Site surveyors and small film crews need an aircraft for a compact action camera that one person can carry folded in a case and set up by hand. The product is a folding four-rotor camera aircraft (quadcopter) of the 550 class. Buyers expect the dark look of carbon aircraft.

It flies in dry weather from grass, gravel and dust, between 0 and 40 °C. It must take the battery packs that buyers already own, and hold the camera steady in flight. Its satellite antenna contains a compass, which heavy currents disturb.

The maker is a small precision machine shop. It cannot obtain woven carbon fibre, and it has no money for moulds.

| Item | Target or limit |
|---|---|
| Volume | 300 a year |
| Rotor axes, diagonal | 550 mm class, ±20 mm |
| Take-off mass | 2,100 g |
| Full thrust | 15 N per rotor |
| Hover | 280 W at 14.8 V, for 0.22 h |
| Camera | 75 g, 59 × 41 × 21 mm |
| Camera angles | pitch -110° to +40°, roll ±35°, yaw ±25° |
| Battery pack | 4 cells, 5,000 mAh, 475 g, 136 × 45 × 33 mm |
| Folded, propellers off | 620 × 280 × 290 mm |
| Folding | arms by hand, without tools; cannot fold in flight |
| Rotor's rise at full thrust | 1 mm at most |
| Strength | no permanent set at 1.5 times full thrust on one rotor |
| Antenna | at least 140 mm above the main battery leads; survives a 5 N sideways knock |
| Cost of the maker's own parts | $500 an aircraft; tooling $3,000 in all |

## Design

**What the aircraft has to carry**

1. Four rotors give 60 N against a weight of 2.1 × 9.81 = 20.6 N. Uncapped, a full-throttle climb therefore loads everything on board at 2.9 g. The worst arm load is 15 N upward at the end of the longest arm.

2. Hover draws 280 / 14.8 = 19 A. In 0.22 h it uses 62 Wh of the pack's 74 Wh.

**Folding without letting thrust open the hinge**

3. Fixed arms lose at once: the front rotors alone stand 351 mm apart. Arms that fold up or down have a level hinge, and thrust tries to turn it. With 280 mm of arm that is 4.2 N·m, or 247 N on a latch 17 mm from the hinge. I make the pivots vertical and fold all four arms aft. Thrust is then parallel to the hinge, and it is mainly the propeller's reaction that tries to fold the arm: 0.29 N·m / 17 mm = 17 N at the lock. The tilting moment goes into the plates through post, washers and lock.

4. The reaches are 172 mm in front and 280 mm behind. Open, the diagonal is 560 mm, and neighbouring 305 mm propellers pass with at least 44 mm between tips. Folded, the front motors lie ahead of the rear ones.

5. Each arm turns on a 5.94 mm steel post between two plates 30 mm apart. A stud in its root block runs in a curved slot of the bottom plate, whose ends are the stops. A self-locking hand nut clamps it. Fully open, the nut draws its washer into a seat 0.8 mm deep, so the arm is held by shape as well as friction.

**Stiff arms without carbon**

6. The tubes are aluminium 6063-T6, 18 mm outside and 16 inside, so I = 1,936 mm⁴. On the rear arm the tube is free for 152 mm, and the rotor stands 107 mm beyond. It rises 15 × 5.38e6 / (69,000 × 1,936) = 0.60 mm. Stress at the root block's face is 15 × 259 × 9 / 1,936 = 18 MPa. A 14 × 12 tube would rise 1.35 mm. It would also leave only 2.2 mm beside the pivot sleeve for leads 2.8 mm thick.

7. The bottom plate takes the arm locks and the pack, so it is aluminium 6061-T6, 2 mm thick, and anodised because the locks rub on it. At 1.52 mm it would weigh 24 g less, but I expect it would start yielding near 18 N on one rotor, 1.2 times full thrust, at the inner end of a front lock slot. The tray, skid and nose plate are lightly loaded; the deck also holds the pivot posts' upper ends. All four are dark phenolic laminate, half the density of aluminium. Mass decides this split.

**Propellers that clear the nose**

8. The front propellers sweep to within 23 mm of the centreline, over the nose plate. With the motors straight on the tubes, the blade tips would run at 114 to 119 mm, level with the nose plate and its rails. I raise each motor seat 42 mm above the tube's axis. The blades then pass more than 20 mm above the rails' screws.

9. The rise is a sheet channel at 38°, and the speed controller lies inside it. A solid milled tower would be heavier and leave the controller without a place.

**Rotors**

10. Each bought outrunner turns 720 rpm per volt, which is 0.0133 N·m per ampere. At the target mass, hover draws 4.7 A from the pack for each rotor. Torque grows in step with thrust, so it needs 0.29 × 5.15 / 15 = 0.10 N·m, against 0.2 rated. Full thrust takes 22 A and 0.29 N·m, the motor's peak. The controllers are rated at 30 A and are limited to 22 A on the bench. Two 4 × 9 × 4 ball bearings carry each shaft.

**Balancing a pack against a camera**

11. The rotors' centre lies 37 mm behind the origin. The gimbal, about 265 g, hangs some 180 mm ahead of it, a moment of 48 g·m. The pack goes under the tail, centred 124 mm behind it: 59 g·m the other way. On top of the deck it would crowd the electronics and the mast. It slides in from behind, between the bottom plate and a skid on seven posts, and one strap draws it against two rubber-sleeved posts.

**A steady camera with a wire through every axis**

12. Three equal hollow-shaft motors drive yaw, roll and pitch directly; geared servos would add backlash. The camera's centre is 15 mm beside the roll axis: 0.075 × 9.81 × 0.015 = 0.011 N·m, partly balanced by the pitch motor on the other side. Each motor gives 0.025 N·m. A harness 2.8 mm wide runs through liners of 3.4 mm bore. Dowels stop each axis 2° past its range.

13. Four silicone balls isolate the gimbal. Two nylon pins catch it if a ball pulls out.

**Antenna and wiring**

14. A 4 mm rod of 7075 lifts the antenna's base to 246 mm, about 170 mm above the main battery leads. A 5 N knock acts 140 mm above the rod's socket: 700 / 6.28 = 111 MPa, well inside this alloy's yield strength of about 500 MPa.

15. Pack leads run between the rear arms to a fused distribution board. A pair of power leads and a signal lead enter each tube past the pivot sleeve, over a rounded nylon bush, so folding doesn't bend them over a cut metal edge.

**How the shop makes it at 300 a year**

- Phenolic plates and the bottom plate: routed from sheet, with internal corners left round for the cutter.
- Tubes: one extruded section for all four, sawn and cross-drilled. Its die is the only form tool; the tooling limit is why front and rear share it.
- Mount channels and covers, cradle: laser-cut 5052 sheet, bent. Damper plates, pitch stop and mast foot stay flat. Board insulators and foam pads are laser-cut too.
- Root blocks, saddles, clamp caps, legs, motor seats, gimbal arms and covers, nose risers, camera bracket: milled 6061. One root block serves both sides when turned over, and the four mounts are identical.
- Pivot posts, sleeves, bushes, mast socket, antenna platform and pitch cap: turned. The mast rod is sawn.
- Bought: motors, propellers, controllers, gimbal motors, dampers, connectors, spacers and fasteners. The distribution board is made to our own layout.

**Order of assembly**

1. Fit spacers, posts, distribution board, tray and skid to the bottom plate.
2. Build each arm aside: motor on seat, controller in channel, saddle, cover, leg and tube. Then add bush and root block, and press the sleeve through with the leads in view.
3. Lower the arms over their posts and fit the hand nuts.
4. Build the gimbal from the lower damper plate outward, and hang it under the nose plate.
5. Fit mast foot, nose, power unit and gimbal controller to the deck. Plug in the six supplies, lower the deck and screw it down.
6. Add the remaining boxes, antenna, propellers and pack.

For service, a controller is reached under one cover with five screws. The pack comes out once it is unplugged and its strap undone.

**Check against the brief**

- Volume: not shown. No process needs a mould, but the machine hours for 1,200 arms a year have to be worked out.
- Diagonal: met, 560 mm within 530 to 570.
- Take-off mass: missed. My estimate is 2.435 kg, to be weighed. Thrust under the throttle cap is then still 2.2 times the weight. The 335 g too many must come out of the milled mounts and root blocks as far as the rotor's 1 mm allows; where they can be thinned has to be worked out. These weigh under 400 g in all and can't give so much, so whether the rest may stay is a question for the buyer.
- Thrust: missed with all four rotors together, as the throttle cap below holds them to about 13.1 N each; whether that will do is a question for the buyer. One rotor alone may reach 15 N, which is to be tested.
- Hover power and flight time: I expect to miss both. Power grows with mass to the power 1.5, so 2.435 kg needs about 350 W, and 74 Wh then lasts 0.211 h with the pack quite empty. Any saving in mass helps, but only the target mass brings 280 W, and 0.26 h with it; the buyer's answer on the mass must cover both.
- Camera and pack: met in size. The bracket opens 41.2 mm for the camera's 41, and the pack's 45 × 33 mm has 49 × 35 mm. Whether buyers' packs end in the XT90 connector it needs has to be asked.
- Dark look: met by dark laminate and anodising; only mounts and legs are red.
- Camera angles: pitch and yaw met by the set ranges of -130° to +45° and ±30°. Roll reaches ±40°, but is missed up to 3 m above the take-off point, as told below, and the buyer has to say if that is enough; clearance in combined angles is to be tested.
- Folded size: met, 551 × 226 × 256 mm within 620 × 280 × 290.
- Folding: met; the arms need no tool, and the washer seats hold them open: 17 N on 10 × 0.8 mm of seat wall is 2 MPa, against a yield strength near 275. How many foldings the nuts' nylon inserts last is to be tested. Removing propellers needs a spanner. Left on, fore and aft, they make the package about 680 mm long.
- Rotor's rise: 0.60 mm from the rear tube alone; the plates and the mount add to it, and the pivot's play up to 0.06 / 27.9 × 280 = 0.60 mm, which would miss the 1 mm. How much of that the lock takes up has to be worked out, or the post fitted closer, before the whole is tested.
- Strength: missed until the bottom plate's share of the load is worked out. At the same share as a 1.52 mm plate, the 2 mm plate bears 18 × (2 / 1.52)² = 31 N against the 22.5 N asked. But a stiffer plate draws a larger share, and 31 / 22.5 = 1.4 times as much would use up the margin. The sum must also cover the 1.2 mm left above the washer seats, and the deck.
- Antenna: height met, about 170 mm; the rod bears the knock at 111 MPa, but its glued joints and the deck are to be tested.
- Steady picture, grass, gravel, dust, and 0 to 40 °C: to be tested; the motors are open for cooling.
- Cost: not shown; our own parts have to be costed against $500, and the tube's die against $3,000. The single tube section, shared blocks and mounts, and flat plates serve it.

Other trade-offs: the frame's lowest vibration is estimated near 33 Hz, below the rotors' hover speed, and needs a flight test. The main connector is rated at 90 A, which full throttle reaches. It could overheat, so the flight controller caps the throttle common to all four rotors at 18 A each, about 75 A with the other loads; a single rotor may still reach 22 A to steer. Thrust grows with current to the power 2/3, so a climb has 15 × 0.875 = 13.1 N per rotor. A heating test at 40 °C has to confirm the cap, also for the motors, which are rated at 15 A. On flat ground the camera's corner clears the floor by only a few millimetres at full roll, too little for grass and gravel, so the gimbal controller levels it by itself for take-off and landing: up to 3 m above the take-off point it takes no roll command, which rules out rolled shots that low. Level, the camera's mounting clears the floor by 21 mm, more than the 12 mm under the skid's screws. To land on higher ground, the pilot levels the camera with a switch.

**Open points**

The model that follows doesn't have the lighter mounts and blocks yet.

- Release waits for the bottom plate's share of the load, the rotor's rise, the costing and machine hours, the heating test of the main connector and motors, the lighter mounts and blocks, and the buyer's answer on the mass that stays, the capped thrust, low rolled shots and the packs' connector.

design.py (build123d, millimetres) builds the pieces and their assembly, and ends with product, the parts list, where each made piece names the folder of its shop programs. Its other words: bodies: what moves as one, the first standing still; joins: how the copies of a body hold; joints: a tree, each at 0 in the pose drawn; after: joints that move first; holds_by: the pair that keeps a setting, or hand, or load; stops: copies that meet at the end of a range; cables: drawn only; order: each copy with the way it comes from, and how far; show: about six seconds of the product at work; yearly: how many are made in a year; spec: the ratings, loads, sizes and flows of such a product; drives: what moves each axis; tools: tool points with their payload; balances: it walks, flies, swims or balances. Part 1 of 4:

FILE: design.py
"""The nose points to -y; the aircraft's left is +x."""

import math
from collections import namedtuple

from build123d import *


# ---------------------------------------------------------------- threads (ISO 261, ISO 273)
PITCH = {2: 0.4, 2.5: 0.45, 3: 0.5, 5: 0.8}
TAP_DRILL = {2: 1.6, 2.5: 2.05, 3: 2.5, 5: 4.2}
CLEAR = {2: 2.2, 2.5: 2.7, 3: 3.2}
SINK = {2: 4.5, 2.5: 5.6, 3: 6.7}  # ISO 10642 heads
LEAD_IN = 0.4

# ---------------------------------------------------------------- body
TUBE_ALLOY = "aluminium 6063-T6"
BELLY_ALLOY = "aluminium 6061-T6"
CARBON = "phenolic laminate"
PLATE_T = 2
BELLY_T = 2  # stock sheet; 1.52 is expected to yield at the lock slots, and whether 2 bears the load is still to be worked out
BODY_GAP = 30
TUBE_Z = 67
DECK_UNDER = TUBE_Z + BODY_GAP / 2
DECK_TOP = DECK_UNDER + PLATE_T
BELLY_TOP = TUBE_Z - BODY_GAP / 2
BELLY_UNDER = BELLY_TOP - BELLY_T
FRONT_PIVOT, REAR_PIVOT = (29, -41), (21.5, 80)
SPACER_D = 6
CORNER_SPACERS = [(53, -70.5), (42, -81), (22, 45)]
CAP_SPACER = (16, -63)
RISER_X, RISER_TOE_Y, RISER_HEEL_Y = 35, -75, -87.5
EAR_HOLE_D = 5.5
DECK_EARS = [(63, -58.5), (35.5, 87)]
DECK_TIE_HOLE, DECK_TIE_HOLE_D = (14, 87), 2
# Outlines are the left half, as (x, y, corner radius).
DECK_OUTLINE = [(43, -93, 12), (56, -89, 12), (66, -90.5, 5), (75, -62, 10), (72, -52, 10), (79.5, -6, 170), (73, 38, 42), (50, 62, 14), (45, 74, 12),
                (45, 97, 13), (25, 97, 12), (14, 91.5, 14)]
DECK_WINDOWS = [[(45, -7.5, 2), (59, -7.5, 2), (56.5, 16, 3), (46, 16, 4)],
                [(45, -17, 2), (58.5, -17, 2), (55.5, -39, 2), (49, -39, 2)],
                [(26.5, -57.5, 2), (38, -46.5, 2), (47.5, -53, 2), (41, -63.5, 2)],
                [(27, 23, 2), (43.5, 30, 2), (39, 44, 2), (29, 38, 2)]]
DECK_SLOTS = [((65, 28.5), (66.5, 17), 3), ((70, -21.5), (68.5, -30), 3), ((31.5, 57), (31.5, 66), 2.5)]  # from, to, width
CABLE_SLOT = (36, 9)
CABLE_SLOT_Y = (-45.5, 33)
NOSE_CABLE_SLOT, NOSE_CABLE_Y = (22, 7), -83  # takes the gimbal's leads into the body, behind the sweep of its yaw arm
BELLY_OUTLINE = [(13, -88.5, 10), (23, -93, 10), (42, -93, 9), (61, -70, 6), (58, -50, 14), (58, -22, 30), (46, 30, 60), (45, 98, 60), (41, 148, 5), (52, 153, 6), (52, 168, 6),
                 (38, 174, 6), (32, 198, 6), (41, 204, 4), (41, 215, 4)]
BELLY_EAR = (45.5, 160.5)
BELLY_WINDOWS = [[(22, -15, 3), (51, -15, 3), (40.5, 30, 30), (40, 61, 3), (29, 61, 3)],
                 [(23, -50, 3), (49, -46, 4), (50, -64, 4), (40, -72, 3), (23, -62, 3)],
                 [(10, -35, 3), (19, -35, 3), (19, -57, 3), (10, -57, 3)]]
BELLY_MIDDLE_WINDOWS = [[(8, -62, 3), (13, -69, 4), (28, -69, 3), (32, -88, 3), (22, -88, 6), (14, -84, 6)],
                        [(22, 107, 6), (22, 147, 4), (29.5, 153, 4), (29.5, 172, 10), (24, 201, 4)]]  # under the deck and the tray
GROMMET_Y, GROMMET_HOLE, GROMMET_BORE, GROMMET_FLANGE = -30, 6, 4, (9, 1.5)  # for the lamp's lead
TRAY_T, TRAY_LIFT = 1.5, 2
TRAY_UNDER = BELLY_TOP + TRAY_LIFT
TRAY_OUTLINE = [(22, 104, 6), (31, 130, 20), (31, 204, 10), (35, 219, 7), (28, 228, 7), (21, 226, 4), (16, 218, 7)]
TRAY_EAR, TRAY_EAR_D = (26.5, 219), 5
TRAY_SCREW = (19, 207)
TRAY_NUT, TRAY_NUT_FLANGE, TRAY_SLEEVE = (4.5, 3.5), (6.5, 0.8), (4.7, 8)  # flush with the plate's underside, over the pack
TRAY_NUT_GRIP = 0.1  # its knurl bites into the plate
TRAY_SLOT, TRAY_SLOT_X, TRAY_SLOT_Y = (3, 18), 26.5, (158, 185)
REST, REST_D, REST_H = (36.5, 209), 8, 5  # rubber bumpers, 1 below the folded rear tubes

# ---------------------------------------------------------------- battery bay: the pack slides in from behind, between the tail and a skid that takes the ground
BAY_H, SKID_T = 35, 1.5
SKID_TOP = BELLY_UNDER - BAY_H
NOSE_POST, STOP_POST, MIDDLE_POST, TAIL_POST = (0, 45), (10, 88), (27.5, 141), (27.5, 208)
SKID_OUTLINE = [(6, 39, 5), (13, 78, 20), (25, 92, 10), (25, 122, 20), (33, 136, 10), (33, 214, 8), (24, 231, 8)]
BUMPER_D, BUMPER_L = 10, 34  # rubber sleeves on the stop posts
BATTERY = (45, 136, 33)
BATTERY_FRONT = STOP_POST[1] + BUMPER_D / 2
BATTERY_REAR = BATTERY_FRONT + BATTERY[1]
BATTERY_PAD, PAD_Y = (40, 12, BAY_H - BATTERY[2]), (100, 208)  # one at each end of the tail's window
STRAP_W, STRAP_T = 20, 1.5

# ---------------------------------------------------------------- folding arms; angles count from straight aft
TUBE_D, TUBE_WALL, TUBE_TAIL = 18, 1, 7
FRONT_REACH, REAR_REACH = 172, 280  # pivot to rotor
FRONT_SWING, REAR_SWING = (21.5, 121.5), (8, 63.5)  # folded and open
POST_D, POST_PLAY, POST_THREAD = 6, 0.06, 9
SLEEVE_D, SLEEVE_GRIP, SLEEVE_HOLE = 7.5, 0.04, 7.6  # pins the tube in its block, and keeps the leads off the post
KEY_PIN, KEY_HOLE, KEY_INSET = (2.5, 4), 2.6, 4.5  # sets the rotor's axis parallel to the pivot
PIN_GRIP = 0.02  # dowel holes are reamed so much under size
TUBE_BUSH, BUSH_FLANGE = (14, 15.8, 3), (17.5, 1)  # keeps the leads off the tube's cut edge
BUSH_NECK, BUSH_MOUTH_R, NECK_HOLE = (16, 4), 0.8, 16.5  # its neck stands out of the root block's heel, so that the leads bend over rounded nylon
WEAR_WASHER, PIVOT_PAD = (6.4, 12, 1), 16
# A self-locking hand nut on a hard stud clamps each arm to the bottom plate. Fully open, it draws its washer into a seat, so that the arm can't fold in flight.
LOCK_D, LOCK_STUD, LOCK_ENGAGED, LOCK_THREAD = 5, 25, 7.5, 9
LOCK_WASHER, HAND_NUT, NUT_INSERT = (5.3, 10, 1), (10, 6.5, 20, 11.5), (9, 1.5)  # ISO 7089, and a knurled nut with a nylon insert
LOCK_R, LOCK_ANGLE, LOCK_SLOT_W, LOCK_SEAT = 17, 55, 5.4, (10.4, 0.8)
LOCK_AT = (LOCK_R * math.cos(math.radians(LOCK_ANGLE)), LOCK_R * math.sin(math.radians(LOCK_ANGLE)))
ROOT_HALF, ROOT_NOSE, ROOT_LUG, ROOT_BORE, ROOT_SLIT, ROOT_HEEL_R = 11.5, 21, 19.5, 18.05, 1, 8
BOSS_H = BODY_GAP - 0.1  # over the bosses that the hand nut draws against the plate
ROOT_H = BOSS_H - 2 * WEAR_WASHER[2]
ROOT_SHOULDER = -TUBE_TAIL - BUSH_FLANGE[1]
ROOT_SCREW = (17.5, 13.5)

# ---------------------------------------------------------------- motor mount; x outward from the rotor's axis, z up from the tube's
MOUTH_X, BLOCK_X, BLOCK_END = -107, -67, -58
BLOCK_HALF, BLOCK_TOP, BLOCK_LOW = 12, 13, -11.5
WIRE_HOLE = 13
WAIST, FLARE = 10.5, 3.5
EAR_X, EAR_Y, EAR_R, EAR_BLEND = (-103.5, -77), 13, 3.2, 2.5
SPLIT = 0.5  # half the gap between saddle and cap
SADDLE_ROOF = dict(ear=3, eave=6, top=11, flat=4.5)
CAP_ROOF = dict(ear=5, eave=7.5, top=13, flat=5)
CAP_END = BLOCK_X - 0.3
SADDLE_SLIT = (1.3, 26)
BLOCK_SCREW_X, BLOCK_SCREW_Z, BLOCK_THREAD = -62.5, (9.5, -8), 5
LEG_T, FOOT_W, FOOT_T, LEG_GROOVE, LEG_THREAD = 6, 11, 3, 1, 6.3
LEG_GROOVE_W = LEG_T + 0.1
LEG_TOP = LEG_GROOVE - CAP_ROOF["top"]
LEG_OUTLINE = [(-84, LEG_TOP, 0.5), (-84, -18, 4), (-44, FOOT_T - TUBE_Z, 2.5), (-46, -TUBE_Z, 0.8), (-19, -TUBE_Z, 1), (-21.5, FOOT_T - TUBE_Z, 0), (-67.5, -14, 3), (-67.5, LEG_TOP, 0.5)]
LEG_WINDOWS = [((-64, -29), (-62, -31.3), 6), ((-53, -41.5), (-43, -52.8), 7.5)]
LEG_SCREW_X, LEG_SCREW_Z = (-79, -71.5), -9.5
RAMP = 38
RAMP_FOOT = (-55, BLOCK_LOW)  # where the channel's floor begins
CHANNEL_T, CHANNEL_W, CHANNEL_L = 1.9, 28, 54
CHEEK_WINDOWS = [(32.5, 12, 17, 10, 3), (11, 13, 8, 7, 3)]  # along, above the floor, length, height, corner
KNEE_X = -57  # where the cover starts to climb
COVER_T, COVER_L, COVER_EAR_W, COVER_EAR_L, COVER_EAR_AT, COVER_SCREW_DROP = 0.91, 41.5, 7, 7, (7, 33), 4.2
COVER_HALF = CHANNEL_W / 2 + 0.1 - COVER_T
SEAT_D, SEAT_T, SEAT_TOP, SEAT_HOLE = 42, 3, 42, 9
SEAT_UNDER = SEAT_TOP - SEAT_T
SEAT_TONGUE, SEAT_NOTCH = -22, (-17, 10)
SEAT_SLOTS = dict(r=17.5, w=2.6, span=36, at=(-70, 0, 70))
LUG_X, LUG_T, LUG_H = (-20, -4), 3.5, 7
LUG_SCREW_X, LUG_SCREW_Z = (-16, -8), SEAT_UNDER - 3.7
ESC, ESC_AT = (45, 22.5, 9), 30
TAPE_T = 1

# ---------------------------------------------------------------- rotor
MOTOR_D, MOTOR_H, MOTOR_SHAFT = 37, 23, 4
MOTOR_HOLES = [(12.5, 0), (-12.5, 0), (0, 9.5), (0, -9.5)]  # 19 and 25 motor pattern
MOTOR_BASE_H, MOTOR_TUBE = 3.5, (12, 18)
STATOR_D, STATOR_Z, STATOR_H, TEETH, MAGNETS = 31, 7.5, 8, 12, 14
RING_Z, RING_TOP = 4.5, 17.5
MOTOR_BEARING, MOTOR_BEARING_Z = (4, 9, 4), (1.5, 14)  # 684
ADAPTER_D, ADAPTER_T, ADAPTER_NECK, ADAPTER_SEAT, ADAPTER_TOP, ADAPTER_PCD = 19, 2.5, 10, 6.5, 25, 14.6
SERRATIONS, SERRATION = 16, 0.5  # the seat's teeth drive the hub
ADAPTER_SOCKET = 2.5  # centres it on the motor's shaft
STUD_D, STUD_PLAIN = 5, 7
PROP_D, PROP_PITCH, PROP_STEEPEST = 305, 140, 25
HUB_D, HUB_H, HUB_BORE, HUB_DRAFT = 14, 9, 5.05, 1
BLADE_EDGE = 0.6
# radius, width seen from above, thickness, and the leading edge: how far ahead of the axis, how high above the hub's underside
BLADE = [(4, 8, 4.4, 4, 4.5), (10, 10.5, 4.2, 6, 5.4), (18, 13.5, 3.9, 9, 6.8), (30, 18.5, 3.4, 13, 8.4), (45, 24, 2.9, 16.3, 9.8), (60, 28.5, 2.5, 18.2, 10.6),
         (75, 31, 2.2, 19, 11), (90, 31.5, 2, 18.7, 11.4), (105, 30.5, 1.8, 17.2, 11.8), (120, 27, 1.6, 14.5, 12.2), (133, 21.8, 1.4, 11.3, 12.6),
         (143, 16, 1.2, 8, 13), (149, 11.3, 1.1, 5.4, 13.3), (PROP_D / 2, 8, 1, 3.6, 13.5)]
BLADE_CAMBER = 0.035
PROP_WASHER, WASHER_CHAMFER = (5.1, 14, 1.5), 0.6

# ---------------------------------------------------------------- mast
MAST_Y, MAST_SCREWS = 57, 23
MAST_FOOT_T, MAST_FOOT_R, MAST_EYE_R = 2.66, 9, 4.5
SOCKET_D, SOCKET_NECK, SOCKET_BARREL, SOCKET_H, SOCKET_DEPTH, SOCKET_THREAD = 15, 9, 14, 24.5, 13, 6.5
ROD_D, ROD_L, ROD_SEAT = 4, 144, 4.1
PLATFORM_D, PLATFORM_T, PLATFORM_STEM, PLATFORM_H, PLATFORM_DEPTH = 24, 2, 8, 11, 8
ANTENNA_D, ANTENNA_H = 46, 10
ROD_FOOT = DECK_TOP + MAST_FOOT_T + SOCKET_H - SOCKET_DEPTH
PLATFORM_Z = ROD_FOOT + ROD_L - PLATFORM_DEPTH
ANTENNA_Z = PLATFORM_Z + PLATFORM_H + TAPE_T
ANTENNA_CABLE, TIE_Z = 3.4, (175, 209)

# ---------------------------------------------------------------- nose
NOSE_UNDER = DECK_TOP + 30
NOSE_TOP = NOSE_UNDER + PLATE_T
NOSE_HALF, NOSE_Y, NOSE_CORNER = 40, (-160, -95), 3.5
NOSE_SLOT = ((0, -136), (0, -154.5), 2.5)
NOSE_SCREW_X, NOSE_SCREW_Y = 17.3, (-130, -156)
RAIL_W, RAIL_T, RAIL_REAR = 10, 3, -98
RAIL_HOLE_D, RAIL_FIRST, RAIL_PITCH, RAIL_HOLES, RAIL_SMALL_D = 5.5, -105.5, 12.3, 5, 2
RAIL_BIG_Y = [RAIL_FIRST - k * RAIL_PITCH for k in range(RAIL_HOLES)]
RAIL_SCREW_Y = [RAIL_FIRST - k * RAIL_PITCH for k in (0.5, 3.5)]
RAIL_SMALL_Y = [RAIL_FIRST - k * RAIL_PITCH for k in (1.5, 2.5)]
RISER_T, RISER_TOE, RISER_THREAD = 6, 3, 7
RISER_OUTLINE = [(-71, DECK_TOP, 0.5), (-71, DECK_TOP + RISER_TOE, 1), (-80, DECK_TOP + RISER_TOE, 3.3), (-98, NOSE_UNDER, 2), (-115, NOSE_UNDER, 0.5),
                 (-115, NOSE_UNDER - 9, 2), (-107, NOSE_UNDER - 9, 4), (-92, DECK_TOP + 3, 3), (-92, DECK_TOP, 0.5)]

# ---------------------------------------------------------------- gimbal
YAW_Y, PITCH_Y, ROLL_Z = -129, -151.5, 47  # the roll axis lies so low that the camera clears the yaw arm and the dampers
GIMBAL_RANGE = dict(yaw=(-30, 30), roll=(-40, 40), pitch=(-130, 45))
OVERRUN, STOP_D, STOP_PIN_L, PITCH_PIN_L = 2, 2.5, 20, 18  # each axis meets a pin so many degrees past its range
YAW_STOP_R, YAW_STOP_SLOT, YAW_STOP_PAD, YAW_PIN_SINK = 19.5, 3.1, (34, 25, 6), 0.4
PITCH_STOP_R, PITCH_STOP_AT, PITCH_PIN_SINK = 13.3, -40, 0.2  # angles about the pitch axis count upward from aft
STOP_DISC_T, STOP_DISC_R, ROLL_STUB = 1.52, 14.8, 15
DAMPER_R, DAMPER_HOLE, DAMPER_BALL, DAMPER_LIP, DAMPER_LIP_T = 36, 8.5, 15, 13, 1.5
DAMPER_PLATE_T, DAMPER_LIFT, YAW_TOP = 1.9, 2, 97
UPPER_DAMPER_Z = NOSE_UNDER - DAMPER_LIFT - DAMPER_PLATE_T
DAMPER_SPAN = UPPER_DAMPER_Z + DAMPER_PLATE_T - YAW_TOP
DROP_WASHER, DROP_SLACK = (4.3, 12, 1), 1.5  # catches the gimbal if a damper pulls out
DROP_Z = -DAMPER_LIP_T - DROP_SLACK - DROP_WASHER[2]
DROP_HEAD, DROP_RIM, DROP_CROWN, DROP_DIMPLE = (10, 1.2), 0.4, 6, 0.2  # the anti-drop pin's head thickens from its rim to its crown
DROP_SHANK, DROP_BARB, DROP_FLATS, DROP_SPLIT = 4, (5.1, 1.5), 3.2, (1.6, 12)
DROP_RECESS = (0, YAW_Y + DAMPER_R, DROP_HEAD[0] + 1, 0.8)  # x, y, diameter and depth: room for the rear pin's head under the nose plate
DRIVE_D, DRIVE_L, DRIVE_PCD, DRIVE_WALL, DRIVE_SHAFT, DRIVE_BORE = 23, 14, 16, 2.5, 5, 4
DRIVE_BEARING, DRIVE_BEARING_Z = (5, 8, 2.5), (1.5, 8.5)  # MR85
DRIVE_HOLES = [(DRIVE_PCD / 2 * math.cos(math.radians(a)), DRIVE_PCD / 2 * math.sin(math.radians(a))) for a in range(45, 360, 90)]
SENSOR_BORE, HARNESS_HOLE, AXIS_BOARD = 11, 4.5, (20, 0.8)
INSULATOR_T, BOARD_HOLES = 0.8, [(0, 7.5), (0, -7.5)]  # each axis board lies on an insulating ring, under two screws of its own
BOARD_SOCKET, BOARD_SOCKET_X = (4.5, 6.6, 1.6), 6.5  # four poles at 1.2 pitch, in and out
LINER_BORE, LINER_D, LINER_L = 3.4, 3.9, 19  # keeps the harness off the turning edges
ARM_MOUNT_T, ARM_OUTPUT_T, ARM_OUTER_R, ARM_INNER_R = 3, 3.5, 7, 3.5
CAMERA, CAMERA_X, CAMERA_R, CAMERA_EDGE, CAMERA_FACE = (59, 21, 41), 15, 3, 2, 2.5
LENS_AT, LENS_D, LENS_L = (31, 6.5), 23, 8.5
CRADLE_T, CRADLE_HALF, CRADLE_SIDE = 2.66, 18, -15
BRACKET_X, BRACKET_W, BRACKET_LEG, BRACKET_FRONT, BRACKET_NIP, BRACKET_THREAD = 14, 6, 4, 3, 0.4, 6
BRACKET_SCREW_Z, BRACKET_HOLES, BRACKET_HOLE_D = (CAMERA[2] + BRACKET_LEG) / 2, (-12, 0, 12), 3
CRADLE_LUG = BRACKET_SCREW_Z + 3
IMU, IMU_X = (20, 3, 28), 34
PITCH_BASE_X = CRADLE_SIDE - CRADLE_T - STOP_DISC_T - DRIVE_L
YAW_OUTPUT_Z = YAW_TOP - DRIVE_L
BEAM_Y = 30  # from the pitch axis to the roll arm's beam
ROLL_BASE_Y = PITCH_Y + BEAM_Y + ARM_OUTPUT_T + DRIVE_L
GUARD = (-22, 15, 18)  # rib beside the pitch motor: its tip in x, its faces in y
LID_H, LOW_LID_H, LID_WALL, LID_SCREW_Y, LID_CHANNEL, LID_SEAM = 7, 5.5, 1.2, 7.6, 8, 0.4
PITCH_LID_L, ROLL_LID_L, YAW_LID_L, LID_BULGE, LID_RECESS = 25.5, 28.5, 16, 3, 4.4
PITCH_CAP_D, PITCH_CAP_L, PITCH_CAP_SPIGOT, PITCH_CAP_BORE = 19.5, 10.5, 17, 14

# ---------------------------------------------------------------- electronics
FLIGHT, FLIGHT_AT = (32.5, 45.5, 18.5), (0, -8)
POWER, POWER_AT = (27.5, 39.5, 10), (-34.5, -9.5)
RECEIVER, RECEIVER_AT = (24, 50, 15), (29, -6.5)
AERIAL_D, AERIAL_Z = 1.1, 2.2
AERIALS = [[(5,), (15, -32), (29, -30), (38, -17), (39, 3), (35, 17)], [(-6,), (8, -34), (30, -32.5), (40.5, -18), (41.5, 4), (38, 18)]]
GIMBAL_BOX, GIMBAL_BOX_AT = (42, 31, 9.5), (0, -111)
LAMP, LAMP_AT = (25, 25, 7), (0, -52)
PDB, PDB_CORNER, PDB_AT, PDB_HOLES, PDB_LIFT = (52, 46, 1.6), 3, (0, 12), 30.5, 4  # 30.5 stack pattern
PDB_INLET = (4.5, 1)  # the pads of the pack's leads
# The board's sockets, as x, y and turn: one for each arm, then the power unit's and the gimbal's. Unturned, a socket has its plus pole toward -x.
PDB_SOCKETS = [(-22, -5.6, 90), (22, -5.6, 90), (-22, 5.6, -90), (22, 5.6, -90), (-5.7, -18.5, 0), (5.7, -18.5, 180)]
SOCKET_LEG, SOCKET_LEG_HOLE = (1.6, 2.6), 1.8
Connector = namedtuple("Connector", "wide long high wall pitch")
XT90, XT30, PLUG_GRIP = Connector(21, 21, 10.4, 1, 11), Connector(10.2, 9.5, 5.2, 0.6, 5), 0.04
PLUG_ALONG, PLUG_ASIDE = 58, 16.5  # the XT90 stands on edge on the tray: so far along the folded left rear tube, and inboard of it
PLUG_SEAT = Pos(*REAR_PIVOT) * Rot(0, 0, -REAR_SWING[0]) * Pos(-PLUG_ASIDE, PLUG_ALONG)
PLUG_TIE, PLUG_TIE_Y, PLUG_TIE_SLOT = (2.5, 1), 6, (2.6, 5)  # takes the pull of unplugging
BUS_PLUG, SERVO_PLUG = (12, 27, 7), (11, 7, 8)
HEADER_PITCH, HEADER_PIN, BUS_PINS, SERVO_PINS = 2.54, (0.8, 5), (4, 1), (4, 3)
PORT_DEPTH, PORT_Z = 3, 9
FLIGHT_BUS_PORT = Pos(-7, FLIGHT[1] / 2 - PORT_DEPTH, PORT_Z + 1.4)
FLIGHT_RADIO_PORT = Pos(6.5, FLIGHT[1] / 2 - PORT_DEPTH, PORT_Z)
FLIGHT_MOTOR_PORT = Pos(6.5, PORT_DEPTH - FLIGHT[1] / 2, PORT_Z) * Rot(0, 0, 180)
FLIGHT_SPARE_PORT = Pos(-5 * HEADER_PITCH, 0, 0) * FLIGHT_MOTOR_PORT
POWER_BUS_PORT = Pos(-3.5, -POWER[1] / 2, POWER[2] / 2) * Rot(0, 0, 180)
RECEIVER_PORT = Pos(0, RECEIVER[1] / 2, RECEIVER[2] / 2 + 1)
SEAM, LAMP_D = 0.3, 1.4  # the parting lines of the cases, and their indicator lamps
PORT_RIM, POWER_LID, RECEIVER_SEAM_Z, RECEIVER_PANEL, ANTENNA_SEAM_Z = 1, 1.5, 0.7, (17, 38), 3.2
POWER_BOOT, POWER_BOOT_AT = (2.6, 1.8, 4), Pos(-5, POWER[1] / 2, POWER[2] / 2) * Rot(-90, 0, 0)  # its two radii and its length
BOX_PLUG, BOX_PLUG_Y = (2, 6, 3.5), -7
TAPE, SMALL_TAPE, PLUG_TAPE = (20, 28), (16, 16), (9, 20)

UP = (Align.CENTER, Align.CENTER, Align.MIN)
DOWN = (Align.CENTER, Align.CENTER, Align.MAX)


# ================================================================ sketch helpers
def both(*points):
    """Each point, and its mirror image in x."""
    return [(s * p[0], *p[1:]) for p in points for s in (1, -1)]


def whole(half):
    """A symmetric outline from its half."""
    return [*half, *((-x, y, r) for x, y, r in reversed(half))]


def rounded(corners):
    """A face through the corners (x, y, radius)."""
    points = [Vector(x, y) for x, y, _ in corners]
    arcs = []
    for k, (point, corner) in enumerate(zip(points, corners)):
        back, on = (points[k - 1] - point).normalized(), (points[(k + 1) % len(points)] - point).normalized()
        half = math.radians(back.get_angle(on)) / 2
        run = corner[2] / math.tan(half)
        arcs.append((point + back * run, point + (back + on).normalized() * (corner[2] / math.sin(half) - corner[2]), point + on * run))
    with BuildSketch() as sketch:
        with BuildLine():
            for (start, middle, end), after in zip(arcs, [*arcs[1:], arcs[0]]):
                if (end - start).length > 1e-6:
                    ThreePointArc(start, middle, end)
                Line(end, after[0])
        make_face()
    return sketch.sketch


def slot(start, end, width):
    with BuildSketch() as sketch:
        SlotCenterPoint(((start[0] + end[0]) / 2, (start[1] + end[1]) / 2), end, width)
    return sketch.sketch


def arc_slot(centre, radius, first, last, width):
    with BuildSketch() as sketch:
        SlotArc(Edge.make_circle(radius, Plane((*centre, 0)), min(first, last), max(first, last)), width)
    return sketch.sketch


def stadium(radius, length):
    """Round about the origin, and cut square at x = length."""
    with BuildSketch() as sketch:
        Circle(radius)
        Rectangle(length, 2 * radius, align=(Align.MIN, Align.CENTER))
    return sketch.sketch


def turned(profile):
    """A solid of revolution about z through (radius, z) points."""
    with BuildPart() as part:
        with BuildSketch(Plane.XZ):
            with BuildLine():
                Polyline(*profile, close=True)
            make_face()
        revolve(axis=Axis.Z)
    return part.part


def pilot_depth(size, depth):
    return depth + 3 * PITCH[size]


def tapped_hole(size, depth):
    """A blind thread with its pilot hole, down from the current locations."""
    Cylinder(size / 2, depth, align=DOWN, mode=Mode.SUBTRACT)
    Cylinder(TAP_DRILL[size] / 2, pilot_depth(size, depth), align=DOWN, mode=Mode.SUBTRACT)


def sunk_hole(size, depth):
    """A clearance hole for a countersunk screw, down from the current locations."""
    Cylinder(CLEAR[size] / 2, depth, align=DOWN, mode=Mode.SUBTRACT)
    Cone(1, SINK[size] / 2, SINK[size] / 2 - 1, align=DOWN, mode=Mode.SUBTRACT)


def facing(point, normal, across=None):
    """A location whose z points along the normal."""
    return Plane(point, x_dir=across, z_dir=normal).location


BODY_SCREWS = both(FRONT_PIVOT, REAR_PIVOT, *CORNER_SPACERS, CAP_SPACER, (RISER_X, RISER_TOE_Y))
MAST_HOLES = both(*[(MAST_SCREWS / 2, MAST_Y + s * MAST_SCREWS / 2) for s in (1, -1)])
PDB_SCREWS = both(*[(PDB_HOLES / 2, PDB_AT[1] + s * PDB_HOLES / 2) for s in (1, -1)])
NOSE_SCREWS = both(*[(NOSE_SCREW_X, y) for y in NOSE_SCREW_Y])
BAY_POSTS = [*both(MIDDLE_POST, TAIL_POST, STOP_POST), NOSE_POST]
LOCK_ARCS = [(FRONT_PIVOT, [end - LOCK_ANGLE for end in FRONT_SWING]), (REAR_PIVOT, [end + LOCK_ANGLE for end in REAR_SWING])]
LOCK_SEATS = both(*[(x + LOCK_R * math.sin(math.radians(opened)), y + LOCK_R * math.cos(math.radians(opened))) for (x, y), (_, opened) in LOCK_ARCS])
# x, y, diameter and depth, in the bottom plate's underside
RECESSES = [*((*at, *LOCK_SEAT) for at in LOCK_SEATS), *((*at, TRAY_NUT_FLANGE[0] + 0.5, TRAY_NUT_FLANGE[1]) for at in both(TRAY_SCREW))]


def make_top_plate():
    with BuildPart() as plate:
        with BuildSketch():
            add(rounded(whole(DECK_OUTLINE)))
            for side in (1, -1):
                for window in DECK_WINDOWS:
                    add(rounded([(side * x, y, r) for x, y, r in window]), mode=Mode.SUBTRACT)
                for start, end, width in DECK_SLOTS:
                    add(slot((side * start[0], start[1]), (side * end[0], end[1]), width), mode=Mode.SUBTRACT)
            with Locations(*[(0, y) for y in CABLE_SLOT_Y]):
                RectangleRounded(*CABLE_SLOT, 3, mode=Mode.SUBTRACT)
            with Locations((0, NOSE_CABLE_Y)):
                RectangleRounded(*NOSE_CABLE_SLOT, 2.5, mode=Mode.SUBTRACT)
        extrude(amount=PLATE_T)
        with Locations(*BODY_SCREWS, *both((RISER_X, RISER_HEEL_Y))):
            Hole(CLEAR[3] / 2)
        with Locations(*MAST_HOLES):
            Hole(CLEAR[2.5] / 2)
        with Locations(*both(*DECK_EARS)):
            Hole(EAR_HOLE_D / 2)
        with Locations(*both(DECK_TIE_HOLE)):
            Hole(DECK_TIE_HOLE_D / 2)
    return plate.part


def make_bottom_plate():
    play = math.degrees((LOCK_SLOT_W - LOCK_D) / 2 / LOCK_R)  # the slot's ends stop the lock stud at the ends of the swing
    with BuildPart() as plate:
        with BuildSketch():
            add(rounded(whole(BELLY_OUTLINE)))
            for window in BELLY_MIDDLE_WINDOWS:
                add(rounded(whole(window)), mode=Mode.SUBTRACT)
            for side in (1, -1):
                for window in BELLY_WINDOWS:
                    add(rounded([(side * x, y, r) for x, y, r in window]), mode=Mode.SUBTRACT)
                for (x, y), (folded, opened) in LOCK_ARCS:
                    add(arc_slot((side * x, y), LOCK_R, 90 - side * (folded + play), 90 - side * (opened - play), LOCK_SLOT_W), mode=Mode.SUBTRACT)
            with Locations((0, GROMMET_Y)):
                Circle(GROMMET_HOLE / 2, mode=Mode.SUBTRACT)
        extrude(amount=BELLY_T)
        for x, y, diameter, depth in RECESSES:
            with Locations((x, y)):
                Cylinder(diameter / 2, depth, align=UP, mode=Mode.SUBTRACT)
        with Locations(*BODY_SCREWS, *PDB_SCREWS, *BAY_POSTS):
            Hole(CLEAR[3] / 2)
        with Locations(*both(TRAY_SCREW)):
            Hole((TRAY_NUT[0] - TRAY_NUT_GRIP) / 2)
        with Locations(*both(BELLY_EAR)):
            Hole(EAR_HOLE_D / 2)
    return plate.part


def make_tray():
    with BuildPart() as tray:
        with BuildSketch():
            add(rounded(whole(TRAY_OUTLINE)))
            with Locations(*both(*[(TRAY_SLOT_X, y) for y in TRAY_SLOT_Y])):
                SlotOverall(TRAY_SLOT[1], TRAY_SLOT[0], rotation=90, mode=Mode.SUBTRACT)
            with Locations(PLUG_SEAT), Locations(*both(((XT90.high + PLUG_TIE[1]) / 2, PLUG_TIE_Y))):
                SlotOverall(PLUG_TIE_SLOT[1], PLUG_TIE_SLOT[0], rotation=90, mode=Mode.SUBTRACT)
        extrude(amount=TRAY_T)
        with Locations(*both(TRAY_SCREW, MIDDLE_POST)):
            Hole(CLEAR[3] / 2)
        with Locations(*both(TRAY_EAR)):
            Hole(TRAY_EAR_D / 2)
    return tray.part


def make_battery_skid():
    """The floor of the battery bay. It covers the whole pack, and leads a touch of the ground into the frame by its posts."""
    with BuildPart() as skid:
        with BuildSketch():
            add(rounded(whole(SKID_OUTLINE)))
        extrude(amount=SKID_T)
        with Locations(*BAY_POSTS):
            Hole(CLEAR[3] / 2)
    return skid.part


def rail_holes(columns):
    for diameter, rows in ((RAIL_HOLE_D, RAIL_BIG_Y), (CLEAR[3], RAIL_SCREW_Y), (RAIL_SMALL_D, RAIL_SMALL_Y)):
        with Locations(*[(x, y) for x in columns for y in rows]):
            Hole(diameter / 2)


def make_nose_plate():
    with BuildPart() as plate:
        with BuildSketch():
            add(rounded(whole([(NOSE_HALF, y, NOSE_CORNER) for y in NOSE_Y])))
            add(slot(*NOSE_SLOT), mode=Mode.SUBTRACT)
        extrude(amount=PLATE_T)
        x, y, diameter, depth = DROP_RECESS
        with Locations((x, y)):
            Cylinder(diameter / 2, depth, align=UP, mode=Mode.SUBTRACT)
        rail_holes((RISER_X, -RISER_X))
        with Locations(*NOSE_SCREWS):
            Hole(CLEAR[3] / 2)
    return plate.part


def make_nose_rail():
    with BuildPart() as rail:
        with BuildSketch():
            add(rounded(whole([(RAIL_W / 2, NOSE_Y[0], NOSE_CORNER), (RAIL_W / 2, RAIL_REAR, 1.5)])))
        extrude(amount=RAIL_T)
        rail_holes((0,))
    return rail.part


def make_nose_riser():
    with BuildPart() as riser:
        with BuildSketch(Plane.YZ):
            add(rounded(RISER_OUTLINE))
        extrude(amount=RISER_T / 2, both=True)
        with Locations((0, RISER_TOE_Y, DECK_TOP + RISER_TOE + 1)):
            Cylinder(CLEAR[3] / 2, RISER_TOE + 2, align=DOWN, mode=Mode.SUBTRACT)
        with Locations(facing((0, RISER_HEEL_Y, DECK_TOP), (0, 0, -1))):
            tapped_hole(3, RISER_THREAD)
        with Locations((0, RAIL_SCREW_Y[0], NOSE_UNDER)):
            Cylinder(3 / 2, 10, align=DOWN, mode=Mode.SUBTRACT)  # M3 through
    return riser.part


# ================================================================ folding arms; x runs outward from the pivot
def tube(reach):
    with BuildPart() as part:
        with BuildSketch(Plane.YZ.offset(-TUBE_TAIL)):
            Circle(TUBE_D / 2)
            Circle(TUBE_D / 2 - TUBE_WALL, mode=Mode.SUBTRACT)
        extrude(amount=TUBE_TAIL + reach + BLOCK_X)
        Hole(SLEEVE_HOLE / 2)
        with Locations((reach + BLOCK_X - KEY_INSET, 0, 0)):
            Cylinder(KEY_HOLE / 2, TUBE_D, align=UP, mode=Mode.SUBTRACT)
    return part.part


def make_front_tube():
    return tube(FRONT_REACH)


def make_rear_tube():
    return tube(REAR_REACH)


def tube_bush_profile():
    (bore, spigot, length), (flange, thick), (neck, reach) = TUBE_BUSH, BUSH_FLANGE, BUSH_NECK
    return [(bore / 2, length), (spigot / 2 - 0.3, length), (spigot / 2, length - 0.3), (spigot / 2, 0), (flange / 2, 0), (flange / 2, -thick),
            (neck / 2, -thick), (neck / 2, -thick - reach), (bore / 2, -thick - reach)]


def make_tube_bush():
    with BuildPart() as bush:
        add(turned(tube_bush_profile()))
        fillet(bush.faces().sort_by(Axis.Z)[0].inner_wires()[0].edges(), BUSH_MOUTH_R)
    return bush.part


def make_root_block():
    """Slit clamp on the tube's inner end; turned over, it serves the other side."""
    with BuildPart() as block:
        with BuildSketch():
            add(rounded([(-ROOT_HALF, -ROOT_HALF, ROOT_HEEL_R), (ROOT_NOSE, -ROOT_HALF, 1), (ROOT_NOSE, ROOT_LUG, 2), (5.5, ROOT_LUG, 4), (2, ROOT_HALF, 3.5), (-ROOT_HALF, ROOT_HALF, ROOT_HEEL_R)]))
        extrude(amount=ROOT_HALF, both=True)
        with BuildSketch():  # pads for the wear washers
            Circle(PIVOT_PAD / 2)
            add(slot((0, 0), LOCK_AT, LOCK_WASHER[1]))
            fillet(vertices().filter_by(lambda v: abs(math.hypot(v.X, v.Y) - PIVOT_PAD / 2) < 0.01 and v.Y > 1), 3.5)
        extrude(amount=ROOT_H / 2, both=True)
        with Locations(LOCK_AT):
            Cylinder(LOCK_WASHER[1] / 2, BOSS_H)
        with Locations(facing((ROOT_NOSE, 0, 0), (1, 0, 0))):
            Cylinder(ROOT_BORE / 2, ROOT_NOSE - ROOT_SHOULDER, align=DOWN, mode=Mode.SUBTRACT)
            Cylinder(NECK_HOLE / 2, 3 * ROOT_NOSE, align=DOWN, mode=Mode.SUBTRACT)
            Cone(ROOT_BORE / 2, ROOT_BORE / 2 + LEAD_IN, LEAD_IN, align=DOWN, mode=Mode.SUBTRACT)
        with Locations((0, ROOT_LUG, 0)):
            Box(3 * ROOT_NOSE, 2 * ROOT_LUG, ROOT_SLIT, mode=Mode.SUBTRACT)
        Hole(SLEEVE_D / 2)
        for side in (1, -1):
            with Locations(facing((0, 0, side * ROOT_H / 2), (0, 0, side))):
                Cone(SLEEVE_D / 2, SLEEVE_D / 2 + LEAD_IN, LEAD_IN, align=DOWN, mode=Mode.SUBTRACT)
            with Locations(facing((*LOCK_AT, side * BOSS_H / 2), (0, 0, side))):
                tapped_hole(LOCK_D, LOCK_THREAD)
        with Locations(ROOT_SCREW):
            Cylinder(CLEAR[2.5] / 2, ROOT_H, align=UP, mode=Mode.SUBTRACT)
            Cylinder(2.5 / 2, ROOT_H, align=DOWN, mode=Mode.SUBTRACT)  # M2.5 through
    return block.part


def sleeve_profile():
    bore, outside, lead = POST_D / 2, (SLEEVE_D + SLEEVE_GRIP) / 2, 0.25
    return [(bore + lead, ROOT_H), (outside - lead, ROOT_H), (outside, ROOT_H - lead), (outside, lead), (outside - lead, 0), (bore + lead, 0), (bore, lead), (bore, ROOT_H - lead)]


def make_pivot_sleeve():
    """Pressed through block and tube on the bench, with the leads in view; it is the arm's bearing on its post."""
    with BuildPart() as sleeve:
        add(turned(sleeve_profile()))
    return sleeve.part


def make_pivot_post():
    with BuildPart() as post:
        Cylinder((POST_D - POST_PLAY) / 2, BODY_GAP, align=UP)
        chamfer(post.edges().filter_by(GeomType.CIRCLE), LEAD_IN)
        with Locations((0, 0, BODY_GAP), Rot(180, 0, 0)):
            tapped_hole(3, POST_THREAD)
    return post.part


# ================================================================ motor mount
SLOPE = Vector(math.cos(math.radians(RAMP)), 0, math.sin(math.radians(RAMP)))
SLOPE_UP = Vector(-SLOPE.Z, 0, SLOPE.X)
FLOOR = Plane((RAMP_FOOT[0], 0, RAMP_FOOT[1]), x_dir=SLOPE, z_dir=SLOPE_UP)  # the channel's underside
ROOF = Plane((KNEE_X, 0, BLOCK_TOP), x_dir=SLOPE, z_dir=SLOPE_UP)  # the cover's underside
CLAMP_SCREWS = [(x, s * EAR_Y) for x in EAR_X for s in (1, -1)]
CHEEK_SCREWS = [*((BLOCK_SCREW_X, z) for z in BLOCK_SCREW_Z), *((x, LUG_SCREW_Z) for x in LUG_SCREW_X)]


def on(plane, along, above):
    """The x and z of a point along and above a sloping plane."""
    point = plane.from_local_coords((along, 0, above))
    return point.X, point.Z


EAR_SCREWS = [on(ROOF, along, -COVER_SCREW_DROP) for along in COVER_EAR_AT]


def clamp_half(roof, end, flare):
    """Half a tube clamp above z = 0, from the mouth to x = end."""
    nose = [(end - FLARE, WAIST, 4), (end, BLOCK_HALF, 0)] if flare else [(end, WAIST, 0)]
    tip, r = EAR_Y + EAR_R, EAR_R - 0.01
    eared = [(MOUTH_X, tip, r), (EAR_X[0] + EAR_R, tip, r), (EAR_X[0] + EAR_R, WAIST, EAR_BLEND), (EAR_X[1] - EAR_R, WAIST, EAR_BLEND), (EAR_X[1] - EAR_R, tip, r),
             (EAR_X[1] + EAR_R, tip, r), (EAR_X[1] + EAR_R, WAIST, EAR_BLEND), *nose]
    with BuildPart() as half:
        for side, height in ((eared, roof["ear"]), ([(MOUTH_X, WAIST, 0), *nose], roof["top"])):
            with BuildSketch(Plane.XY.offset(SPLIT)):
                add(rounded([*((x, -y, radius) for x, y, radius in side), *reversed(side)]))
            extrude(amount=height - SPLIT)
        for side in (1, -1):  # the two slopes
            with BuildSketch(Plane.YZ.offset(MOUTH_X)):
                eave, top = Vector(side * WAIST, roof["eave"]), Vector(side * roof["flat"], roof["top"])
                eave += (eave - top) * 0.3
                add(rounded([(eave.X, eave.Y, 0), (eave.X, top.Y, 0), (top.X, top.Y, 0)]))
            extrude(amount=end - MOUTH_X, dir=(1, 0, 0), mode=Mode.SUBTRACT)
        with Locations(facing((MOUTH_X, 0, 0), (-1, 0, 0))):
            Cylinder(TUBE_D / 2, end - MOUTH_X, align=DOWN, mode=Mode.SUBTRACT)
            Cone(TUBE_D / 2, TUBE_D / 2 + LEAD_IN, LEAD_IN, align=DOWN, mode=Mode.SUBTRACT)
    return half.part


def make_saddle():
    """The upper half of the tube clamp, with the block that carries the channel."""
    with BuildPart() as saddle:
        add(clamp_half(SADDLE_ROOF, BLOCK_X, flare=True))
        with Locations((BLOCK_X, 0, BLOCK_LOW)):
            Box(BLOCK_END - BLOCK_X, 2 * BLOCK_HALF, BLOCK_TOP - BLOCK_LOW, align=(Align.MIN, Align.CENTER, Align.MIN))
        with Locations(facing((BLOCK_END, 0, 0), (1, 0, 0))):
            Cylinder(WIRE_HOLE / 2, BLOCK_END - BLOCK_X, align=DOWN, mode=Mode.SUBTRACT)
        with BuildSketch():
            add(slot((MOUTH_X - 1, 0), (MOUTH_X + SADDLE_SLIT[1], 0), SADDLE_SLIT[0]))
        extrude(amount=BLOCK_TOP, mode=Mode.SUBTRACT)
        with Locations(*CLAMP_SCREWS):
            Hole(CLEAR[2.5] / 2)
        with Locations((BLOCK_X - KEY_INSET, 0, 0)):
            Cylinder((KEY_PIN[0] - PIN_GRIP) / 2, BLOCK_TOP, align=UP, mode=Mode.SUBTRACT)
        with Locations((BLOCK_SCREW_X, 0, 0)):
            Cylinder(2.5 / 2, BLOCK_TOP, align=UP, mode=Mode.SUBTRACT)  # M2.5 into the wire hole
        with Locations(*[facing((BLOCK_SCREW_X, s * BLOCK_HALF, z), (0, s, 0)) for z in BLOCK_SCREW_Z for s in (1, -1)]):
            tapped_hole(2.5, BLOCK_THREAD)
    return saddle.part


def make_clamp_cap():
    """The lower half of the tube clamp, grooved for the leg."""
    with BuildPart() as cap:
        add(clamp_half(CAP_ROOF, CAP_END, flare=False), rotation=(180, 0, 0))
        with Locations((0, 0, LEG_TOP)):
            Box(-3 * MOUTH_X, LEG_GROOVE_W, 2 * LEG_GROOVE, align=DOWN, mode=Mode.SUBTRACT)
        with Locations(*CLAMP_SCREWS):
            Hole(2.5 / 2)  # M2.5 through
        with Locations(*[(x, 0, LEG_SCREW_Z) for x in LEG_SCREW_X]):
            sunk_hole(2.5, 5)
            Cone(SINK[2.5] / 2, SINK[2.5] / 2 + 2, 2, align=UP, mode=Mode.SUBTRACT)
    return cap.part


def make_leg():
    with BuildPart() as leg:
        with BuildSketch(Plane.XZ):
            add(rounded(LEG_OUTLINE))
            for window in LEG_WINDOWS:
                add(slot(*window), mode=Mode.SUBTRACT)
        extrude(amount=FOOT_W / 2, both=True)
        with Locations(*[(0, s * (LEG_T + FOOT_W) / 2, FOOT_T - TUBE_Z) for s in (1, -1)]):
            Box(-3 * MOUTH_X, FOOT_W, TUBE_Z, align=UP, mode=Mode.SUBTRACT)  # thinner above the foot
        with Locations(*[(x, 0, LEG_TOP) for x in LEG_SCREW_X]):
            tapped_hole(2.5, LEG_THREAD)
    return leg.part


def cheek_outline():
    """The channel seen from the side; its top edge dips under the cover's ears."""
    past_bend, half, dip = 2 * CHANNEL_T + 0.5, COVER_EAR_W / 2 + 0.7, -COVER_T - 0.2
    dips = [(*on(ROOF, at + along, above), 0) for at in COVER_EAR_AT for along, above in ((-half, 0), (-half, dip), (half, dip), (half, 0))]
    shoulder = KNEE_X + (SEAT_UNDER - BLOCK_TOP) * SLOPE.X / SLOPE.Z
    return [(BLOCK_X, BLOCK_LOW, 1), (BLOCK_X, BLOCK_TOP, 1), (KNEE_X, BLOCK_TOP, 0), *dips, (shoulder, SEAT_UNDER, 0), (LUG_X[1], SEAT_UNDER, 1), (LUG_X[1], SEAT_UNDER - LUG_H + 1.5, 2),
            (*on(FLOOR, CHANNEL_L, past_bend), 0), (*on(FLOOR, CHANNEL_L, -1), 0), (*on(FLOOR, 0, -1), 0), (*on(FLOOR, 0, past_bend), 0), (RAMP_FOOT[0] - 5, BLOCK_LOW, 1)]


def cheek():
    with BuildSketch() as side:
        add(rounded(cheek_outline()))
        for along, above, length, height, corner in CHEEK_WINDOWS:
            with Locations(on(FLOOR, along, above)):
                RectangleRounded(length, height, corner, rotation=RAMP, mode=Mode.SUBTRACT)
        with Locations(*CHEEK_SCREWS):
            Circle(CLEAR[2.5] / 2, mode=Mode.SUBTRACT)
    return side.sketch


def make_mount_channel():
    """The sloping box for the speed controller, bent from sheet."""
    with BuildPart() as channel:
        with BuildSketch(Plane(FLOOR.origin, x_dir=(0, 1, 0), z_dir=SLOPE)):
            add(rounded(whole([(CHANNEL_W / 2, 0, 2 * CHANNEL_T), (CHANNEL_W / 2, 40, 0)])))
            add(rounded(whole([(CHANNEL_W / 2 - CHANNEL_T, CHANNEL_T, CHANNEL_T), (CHANNEL_W / 2 - CHANNEL_T, 41, 0)])), mode=Mode.SUBTRACT)
        extrude(amount=2 * CHANNEL_L, both=True)
        with BuildSketch(Plane.XZ):
            add(cheek())
            with Locations(*EAR_SCREWS):
                Circle(2 / 2, mode=Mode.SUBTRACT)  # M2 through
        extrude(amount=CHANNEL_W, both=True, mode=Mode.INTERSECT)
    return channel.part


def cover_ear():
    """An ear below its bend; y counts from the cover's underside."""
    with BuildSketch() as ear:
        add(rounded(whole([(COVER_EAR_W / 2, -COVER_EAR_L, 2.5), (COVER_EAR_W / 2, -COVER_T, 0)])))
        with Locations((0, -COVER_SCREW_DROP)):
            Circle(CLEAR[2] / 2, mode=Mode.SUBTRACT)
    return ear.sketch

def make_mount_cover():
    t = COVER_T
    inner_knee = (KNEE_X - t * math.tan(math.radians(RAMP / 2)), BLOCK_TOP + t)
    with BuildPart() as cover:
        with BuildSketch(Plane.XZ):
            add(rounded([(BLOCK_X, BLOCK_TOP, 0), (KNEE_X, BLOCK_TOP, 2 * t), (*on(ROOF, COVER_L, 0), 0), (*on(ROOF, COVER_L, t), 0), (*inner_knee, t), (BLOCK_X, BLOCK_TOP + t, 0)]))
        extrude(amount=COVER_HALF, both=True)
        for at in COVER_EAR_AT:
            for side in (1, -1):
                with BuildSketch(Plane(ROOF.from_local_coords((at, side * COVER_HALF, -t)), x_dir=(0, side, 0), z_dir=SLOPE * side)):  # the bend
                    Circle(2 * t)
                    Circle(t, mode=Mode.SUBTRACT)
                    Rectangle(2 * t, 2 * t, align=(Align.MIN, Align.MIN), mode=Mode.INTERSECT)
                extrude(amount=COVER_EAR_W / 2, both=True)
                with BuildSketch(Plane(ROOF.from_local_coords((at, side * (COVER_HALF + 1.5 * t), 0)), x_dir=SLOPE, z_dir=(0, -1, 0))):  # the ear
                    add(cover_ear())
                extrude(amount=t / 2, both=True)
        with Locations((BLOCK_SCREW_X, 0)):
            Hole(CLEAR[2.5] / 2)
    return cover.part


def make_motor_seat():
    with BuildPart() as seat:
        with BuildSketch(Plane.XY.offset(SEAT_UNDER)):
            Circle(SEAT_D / 2)
            add(rounded([(0, -BLOCK_HALF, 0), (0, BLOCK_HALF, 0), (SEAT_TONGUE, BLOCK_HALF, 1), (SEAT_TONGUE, -BLOCK_HALF, 1)]))
            fillet(vertices().filter_by(lambda v: abs(abs(v.Y) - BLOCK_HALF) < 0.01 and abs(math.hypot(v.X, v.Y) - SEAT_D / 2) < 0.01), 2.5)
            with Locations((SEAT_NOTCH[0], 0)):
                RectangleRounded(SEAT_D, SEAT_NOTCH[1], 2.5, align=(Align.MAX, Align.CENTER), mode=Mode.SUBTRACT)  # for the motor's leads
            for at in SEAT_SLOTS["at"]:
                add(arc_slot((0, 0), SEAT_SLOTS["r"], at - SEAT_SLOTS["span"] / 2, at + SEAT_SLOTS["span"] / 2, SEAT_SLOTS["w"]), mode=Mode.SUBTRACT)
        extrude(amount=SEAT_T)
        with Locations(*[(sum(LUG_X) / 2, s * (BLOCK_HALF - LUG_T / 2), SEAT_UNDER) for s in (1, -1)]):
            Box(LUG_X[1] - LUG_X[0], LUG_T, LUG_H, align=DOWN)
        with Locations((0, 0, SEAT_TOP)):
            Hole(SEAT_HOLE / 2)
            with Locations(*MOTOR_HOLES):
                Cylinder(CLEAR[3] / 2, SEAT_T, align=DOWN, mode=Mode.SUBTRACT)
        with Locations(*[facing((x, 0, LUG_SCREW_Z), (0, 1, 0)) for x in LUG_SCREW_X]):
            Hole(2.5 / 2)  # M2.5 through both lugs
    return seat.part


# ================================================================ rotor
ADAPTER_HOLES = [(ADAPTER_PCD / 2 * math.cos(math.radians(a)), ADAPTER_PCD / 2 * math.sin(math.radians(a))) for a in range(0, 360, 90)]


def make_propeller_adapter():
    """Sold with the motor; its stud is M5 above the plain part that centres the hub."""
    stud = STUD_D / 2
    with BuildPart() as adapter:
        add(turned([(0, ADAPTER_SOCKET), (MOTOR_SHAFT / 2, ADAPTER_SOCKET), (MOTOR_SHAFT / 2, 0), (ADAPTER_D / 2, 0), (ADAPTER_D / 2, ADAPTER_T), (ADAPTER_NECK / 2, ADAPTER_T),
                    (ADAPTER_NECK / 2, ADAPTER_SEAT), (stud, ADAPTER_SEAT), (stud, ADAPTER_TOP - 0.6), (stud - 0.6, ADAPTER_TOP), (0, ADAPTER_TOP)]))
        with Locations((0, 0, ADAPTER_SEAT)), PolarLocations(stud + 0.5, SERRATIONS):
            Box(stud, SERRATION, SERRATION, rotation=(45, 0, 0), align=(Align.MIN, Align.CENTER, Align.CENTER), mode=Mode.SUBTRACT)
        with Locations(*ADAPTER_HOLES):
            Hole(CLEAR[2] / 2)
    return adapter.part


def make_propeller_washer():
    bore, outside, thick = PROP_WASHER
    with BuildPart() as washer:
        Cylinder(outside / 2, thick, align=UP)
        chamfer(washer.edges().group_by(Axis.Z)[-1], WASHER_CHAMFER)
        Hole(bore / 2)
    return washer.part


def blade_point(station, share, hand):
    """A point of a blade section's camber line; share runs from 0 at the leading edge to 1 at the trailing edge."""
    radius, width, _, lead, height = station
    twist = min(1, (radius - BLADE[0][0]) / (BLADE[2][0] - BLADE[0][0]))  # the blade grows level out of the hub
    fall = twist * min(PROP_PITCH / (2 * math.pi * radius), math.tan(math.radians(PROP_STEEPEST)))
    return Vector(radius, hand * (lead - width * share), height - width * (fall * share - twist * BLADE_CAMBER * 4 * share * (1 - share)))


def blade_section(station, hand):
    shares = [0, 0.05, 0.15, 0.3, 0.5, 0.75, 1]
    swell = [0, 0.5, 0.87, 1, 0.88, 0.5, 0]
    skins = [[blade_point(station, s, hand) + Vector(0, 0, side * (BLADE_EDGE + (station[2] - BLADE_EDGE) * f) / 2) for s, f in zip(shares, swell)] for side in (1, -1)]
    return Wire([Edge.make_spline(skins[0], parameters=shares), Edge.make_line(skins[0][-1], skins[1][-1]),
                 Edge.make_spline(skins[1][::-1], parameters=[1 - s for s in shares[::-1]]), Edge.make_line(skins[1][0], skins[0][0])])


def blade(hand):
    return Solid.make_loft([blade_section(station, hand) for station in BLADE])


def hub():
    taper = HUB_H / 2 * math.tan(math.radians(HUB_DRAFT))
    return Rot(0, 0, 90) * turned([(0, 0), (HUB_D / 2 - taper, 0), (HUB_D / 2, HUB_H / 2), (HUB_D / 2 - taper, HUB_H), (0, HUB_H)])


def propeller(hand):
    """hand is 1 if it turns anticlockwise seen from above."""
    one_blade = blade(hand)
    with BuildPart() as prop:
        add(hub())
        with PolarLocations(0, 2):
            add(one_blade)
        Hole(HUB_BORE / 2)
    return prop.part


def make_anticlockwise_propeller():
    return propeller(1)


def make_clockwise_propeller():
    return propeller(-1)


# ================================================================ mast
def make_mast_foot():
    with BuildPart() as foot:
        with BuildSketch():
            for side in (1, -1):
                add(slot((-MAST_SCREWS / 2, -side * MAST_SCREWS / 2), (MAST_SCREWS / 2, side * MAST_SCREWS / 2), 2 * MAST_EYE_R))
            fillet(vertices().filter_by(lambda v: math.hypot(v.X, v.Y) < MAST_FOOT_R), 5)
        extrude(amount=MAST_FOOT_T)
        with GridLocations(MAST_SCREWS, MAST_SCREWS, 2, 2):
            Hole(CLEAR[2.5] / 2)
        with Locations(Rot(180, 0, 0)):
            sunk_hole(3, MAST_FOOT_T)
    return foot.part


def socket_profile():
    return [(0, 0), (SOCKET_D / 2 - LEAD_IN, 0), (SOCKET_D / 2, LEAD_IN), (SOCKET_D / 2, SOCKET_BARREL), (SOCKET_NECK / 2, SOCKET_H - 2), (SOCKET_NECK / 2, SOCKET_H), (0, SOCKET_H)]


def make_mast_socket():
    with BuildPart() as socket:
        add(turned(socket_profile()))
        with Locations((0, 0, SOCKET_H)):
            Cylinder(ROD_SEAT / 2, SOCKET_DEPTH, align=DOWN, mode=Mode.SUBTRACT)
        with Locations(Rot(180, 0, 0)):
            tapped_hole(3, SOCKET_THREAD)
    return socket.part


def make_mast_rod():
    with BuildPart() as rod:
        Cylinder(ROD_D / 2, ROD_L, align=UP)
    return rod.part


def platform_profile():
    under = PLATFORM_H - PLATFORM_T
    return [(0, 0), (PLATFORM_STEM / 2 - LEAD_IN, 0), (PLATFORM_STEM / 2, LEAD_IN), (PLATFORM_STEM / 2, under - 2), (PLATFORM_STEM / 2 + 2, under), (PLATFORM_D / 2, under),
            (PLATFORM_D / 2, PLATFORM_H), (0, PLATFORM_H)]


def make_antenna_platform():
    with BuildPart() as platform:
        add(turned(platform_profile()))
        Cylinder(ROD_SEAT / 2, PLATFORM_DEPTH, align=UP, mode=Mode.SUBTRACT)
    return platform.part


# ================================================================ gimbal
DAMPERS = [(0, -DAMPER_R), (0, DAMPER_R), (DAMPER_R, 0), (-DAMPER_R, 0)]  # about the yaw axis
GIMBAL_STOPS = {axis: (low - OVERRUN, high + OVERRUN) for axis, (low, high) in GIMBAL_RANGE.items()}
# The stop pins, on the seats of their motors. The roll arm's beam and its stub meet one pin from either side.
ROLL_PIN_AT = ((DRIVE_D + STOP_D) / 2 / math.cos(math.radians(GIMBAL_STOPS["roll"][1])), 0)
PITCH_PIN_AT = (PITCH_STOP_R * math.cos(math.radians(PITCH_STOP_AT)), -PITCH_STOP_R * math.sin(math.radians(PITCH_STOP_AT)))


def damper_cross():
    with BuildSketch() as cross:
        for turn in (0, 90):
            SlotCenterToCenter(2 * DAMPER_R, DAMPER_BALL, rotation=turn)
        with Locations(*DAMPERS):
            Circle(DAMPER_HOLE / 2, mode=Mode.SUBTRACT)
    return cross.sketch


def make_upper_damper_plate():
    with BuildPart() as plate:
        with BuildSketch():
            add(damper_cross())
            add(rounded(whole([(NOSE_SCREW_X + 4.5, NOSE_SCREW_Y[1] - YAW_Y - 4.5, 3), (NOSE_SCREW_X + 4.5, 0, 0)])))
            with Locations(DAMPERS[0]):
                Circle(DAMPER_HOLE / 2, mode=Mode.SUBTRACT)
            with Locations((0, -DRIVE_D / 2)):
                Circle(DRIVE_PCD / 2, mode=Mode.SUBTRACT)
        extrude(amount=DAMPER_PLATE_T)
        with Locations(*[(x, y - YAW_Y) for x, y in NOSE_SCREWS]):
            Hole(CLEAR[3] / 2)
    return plate.part
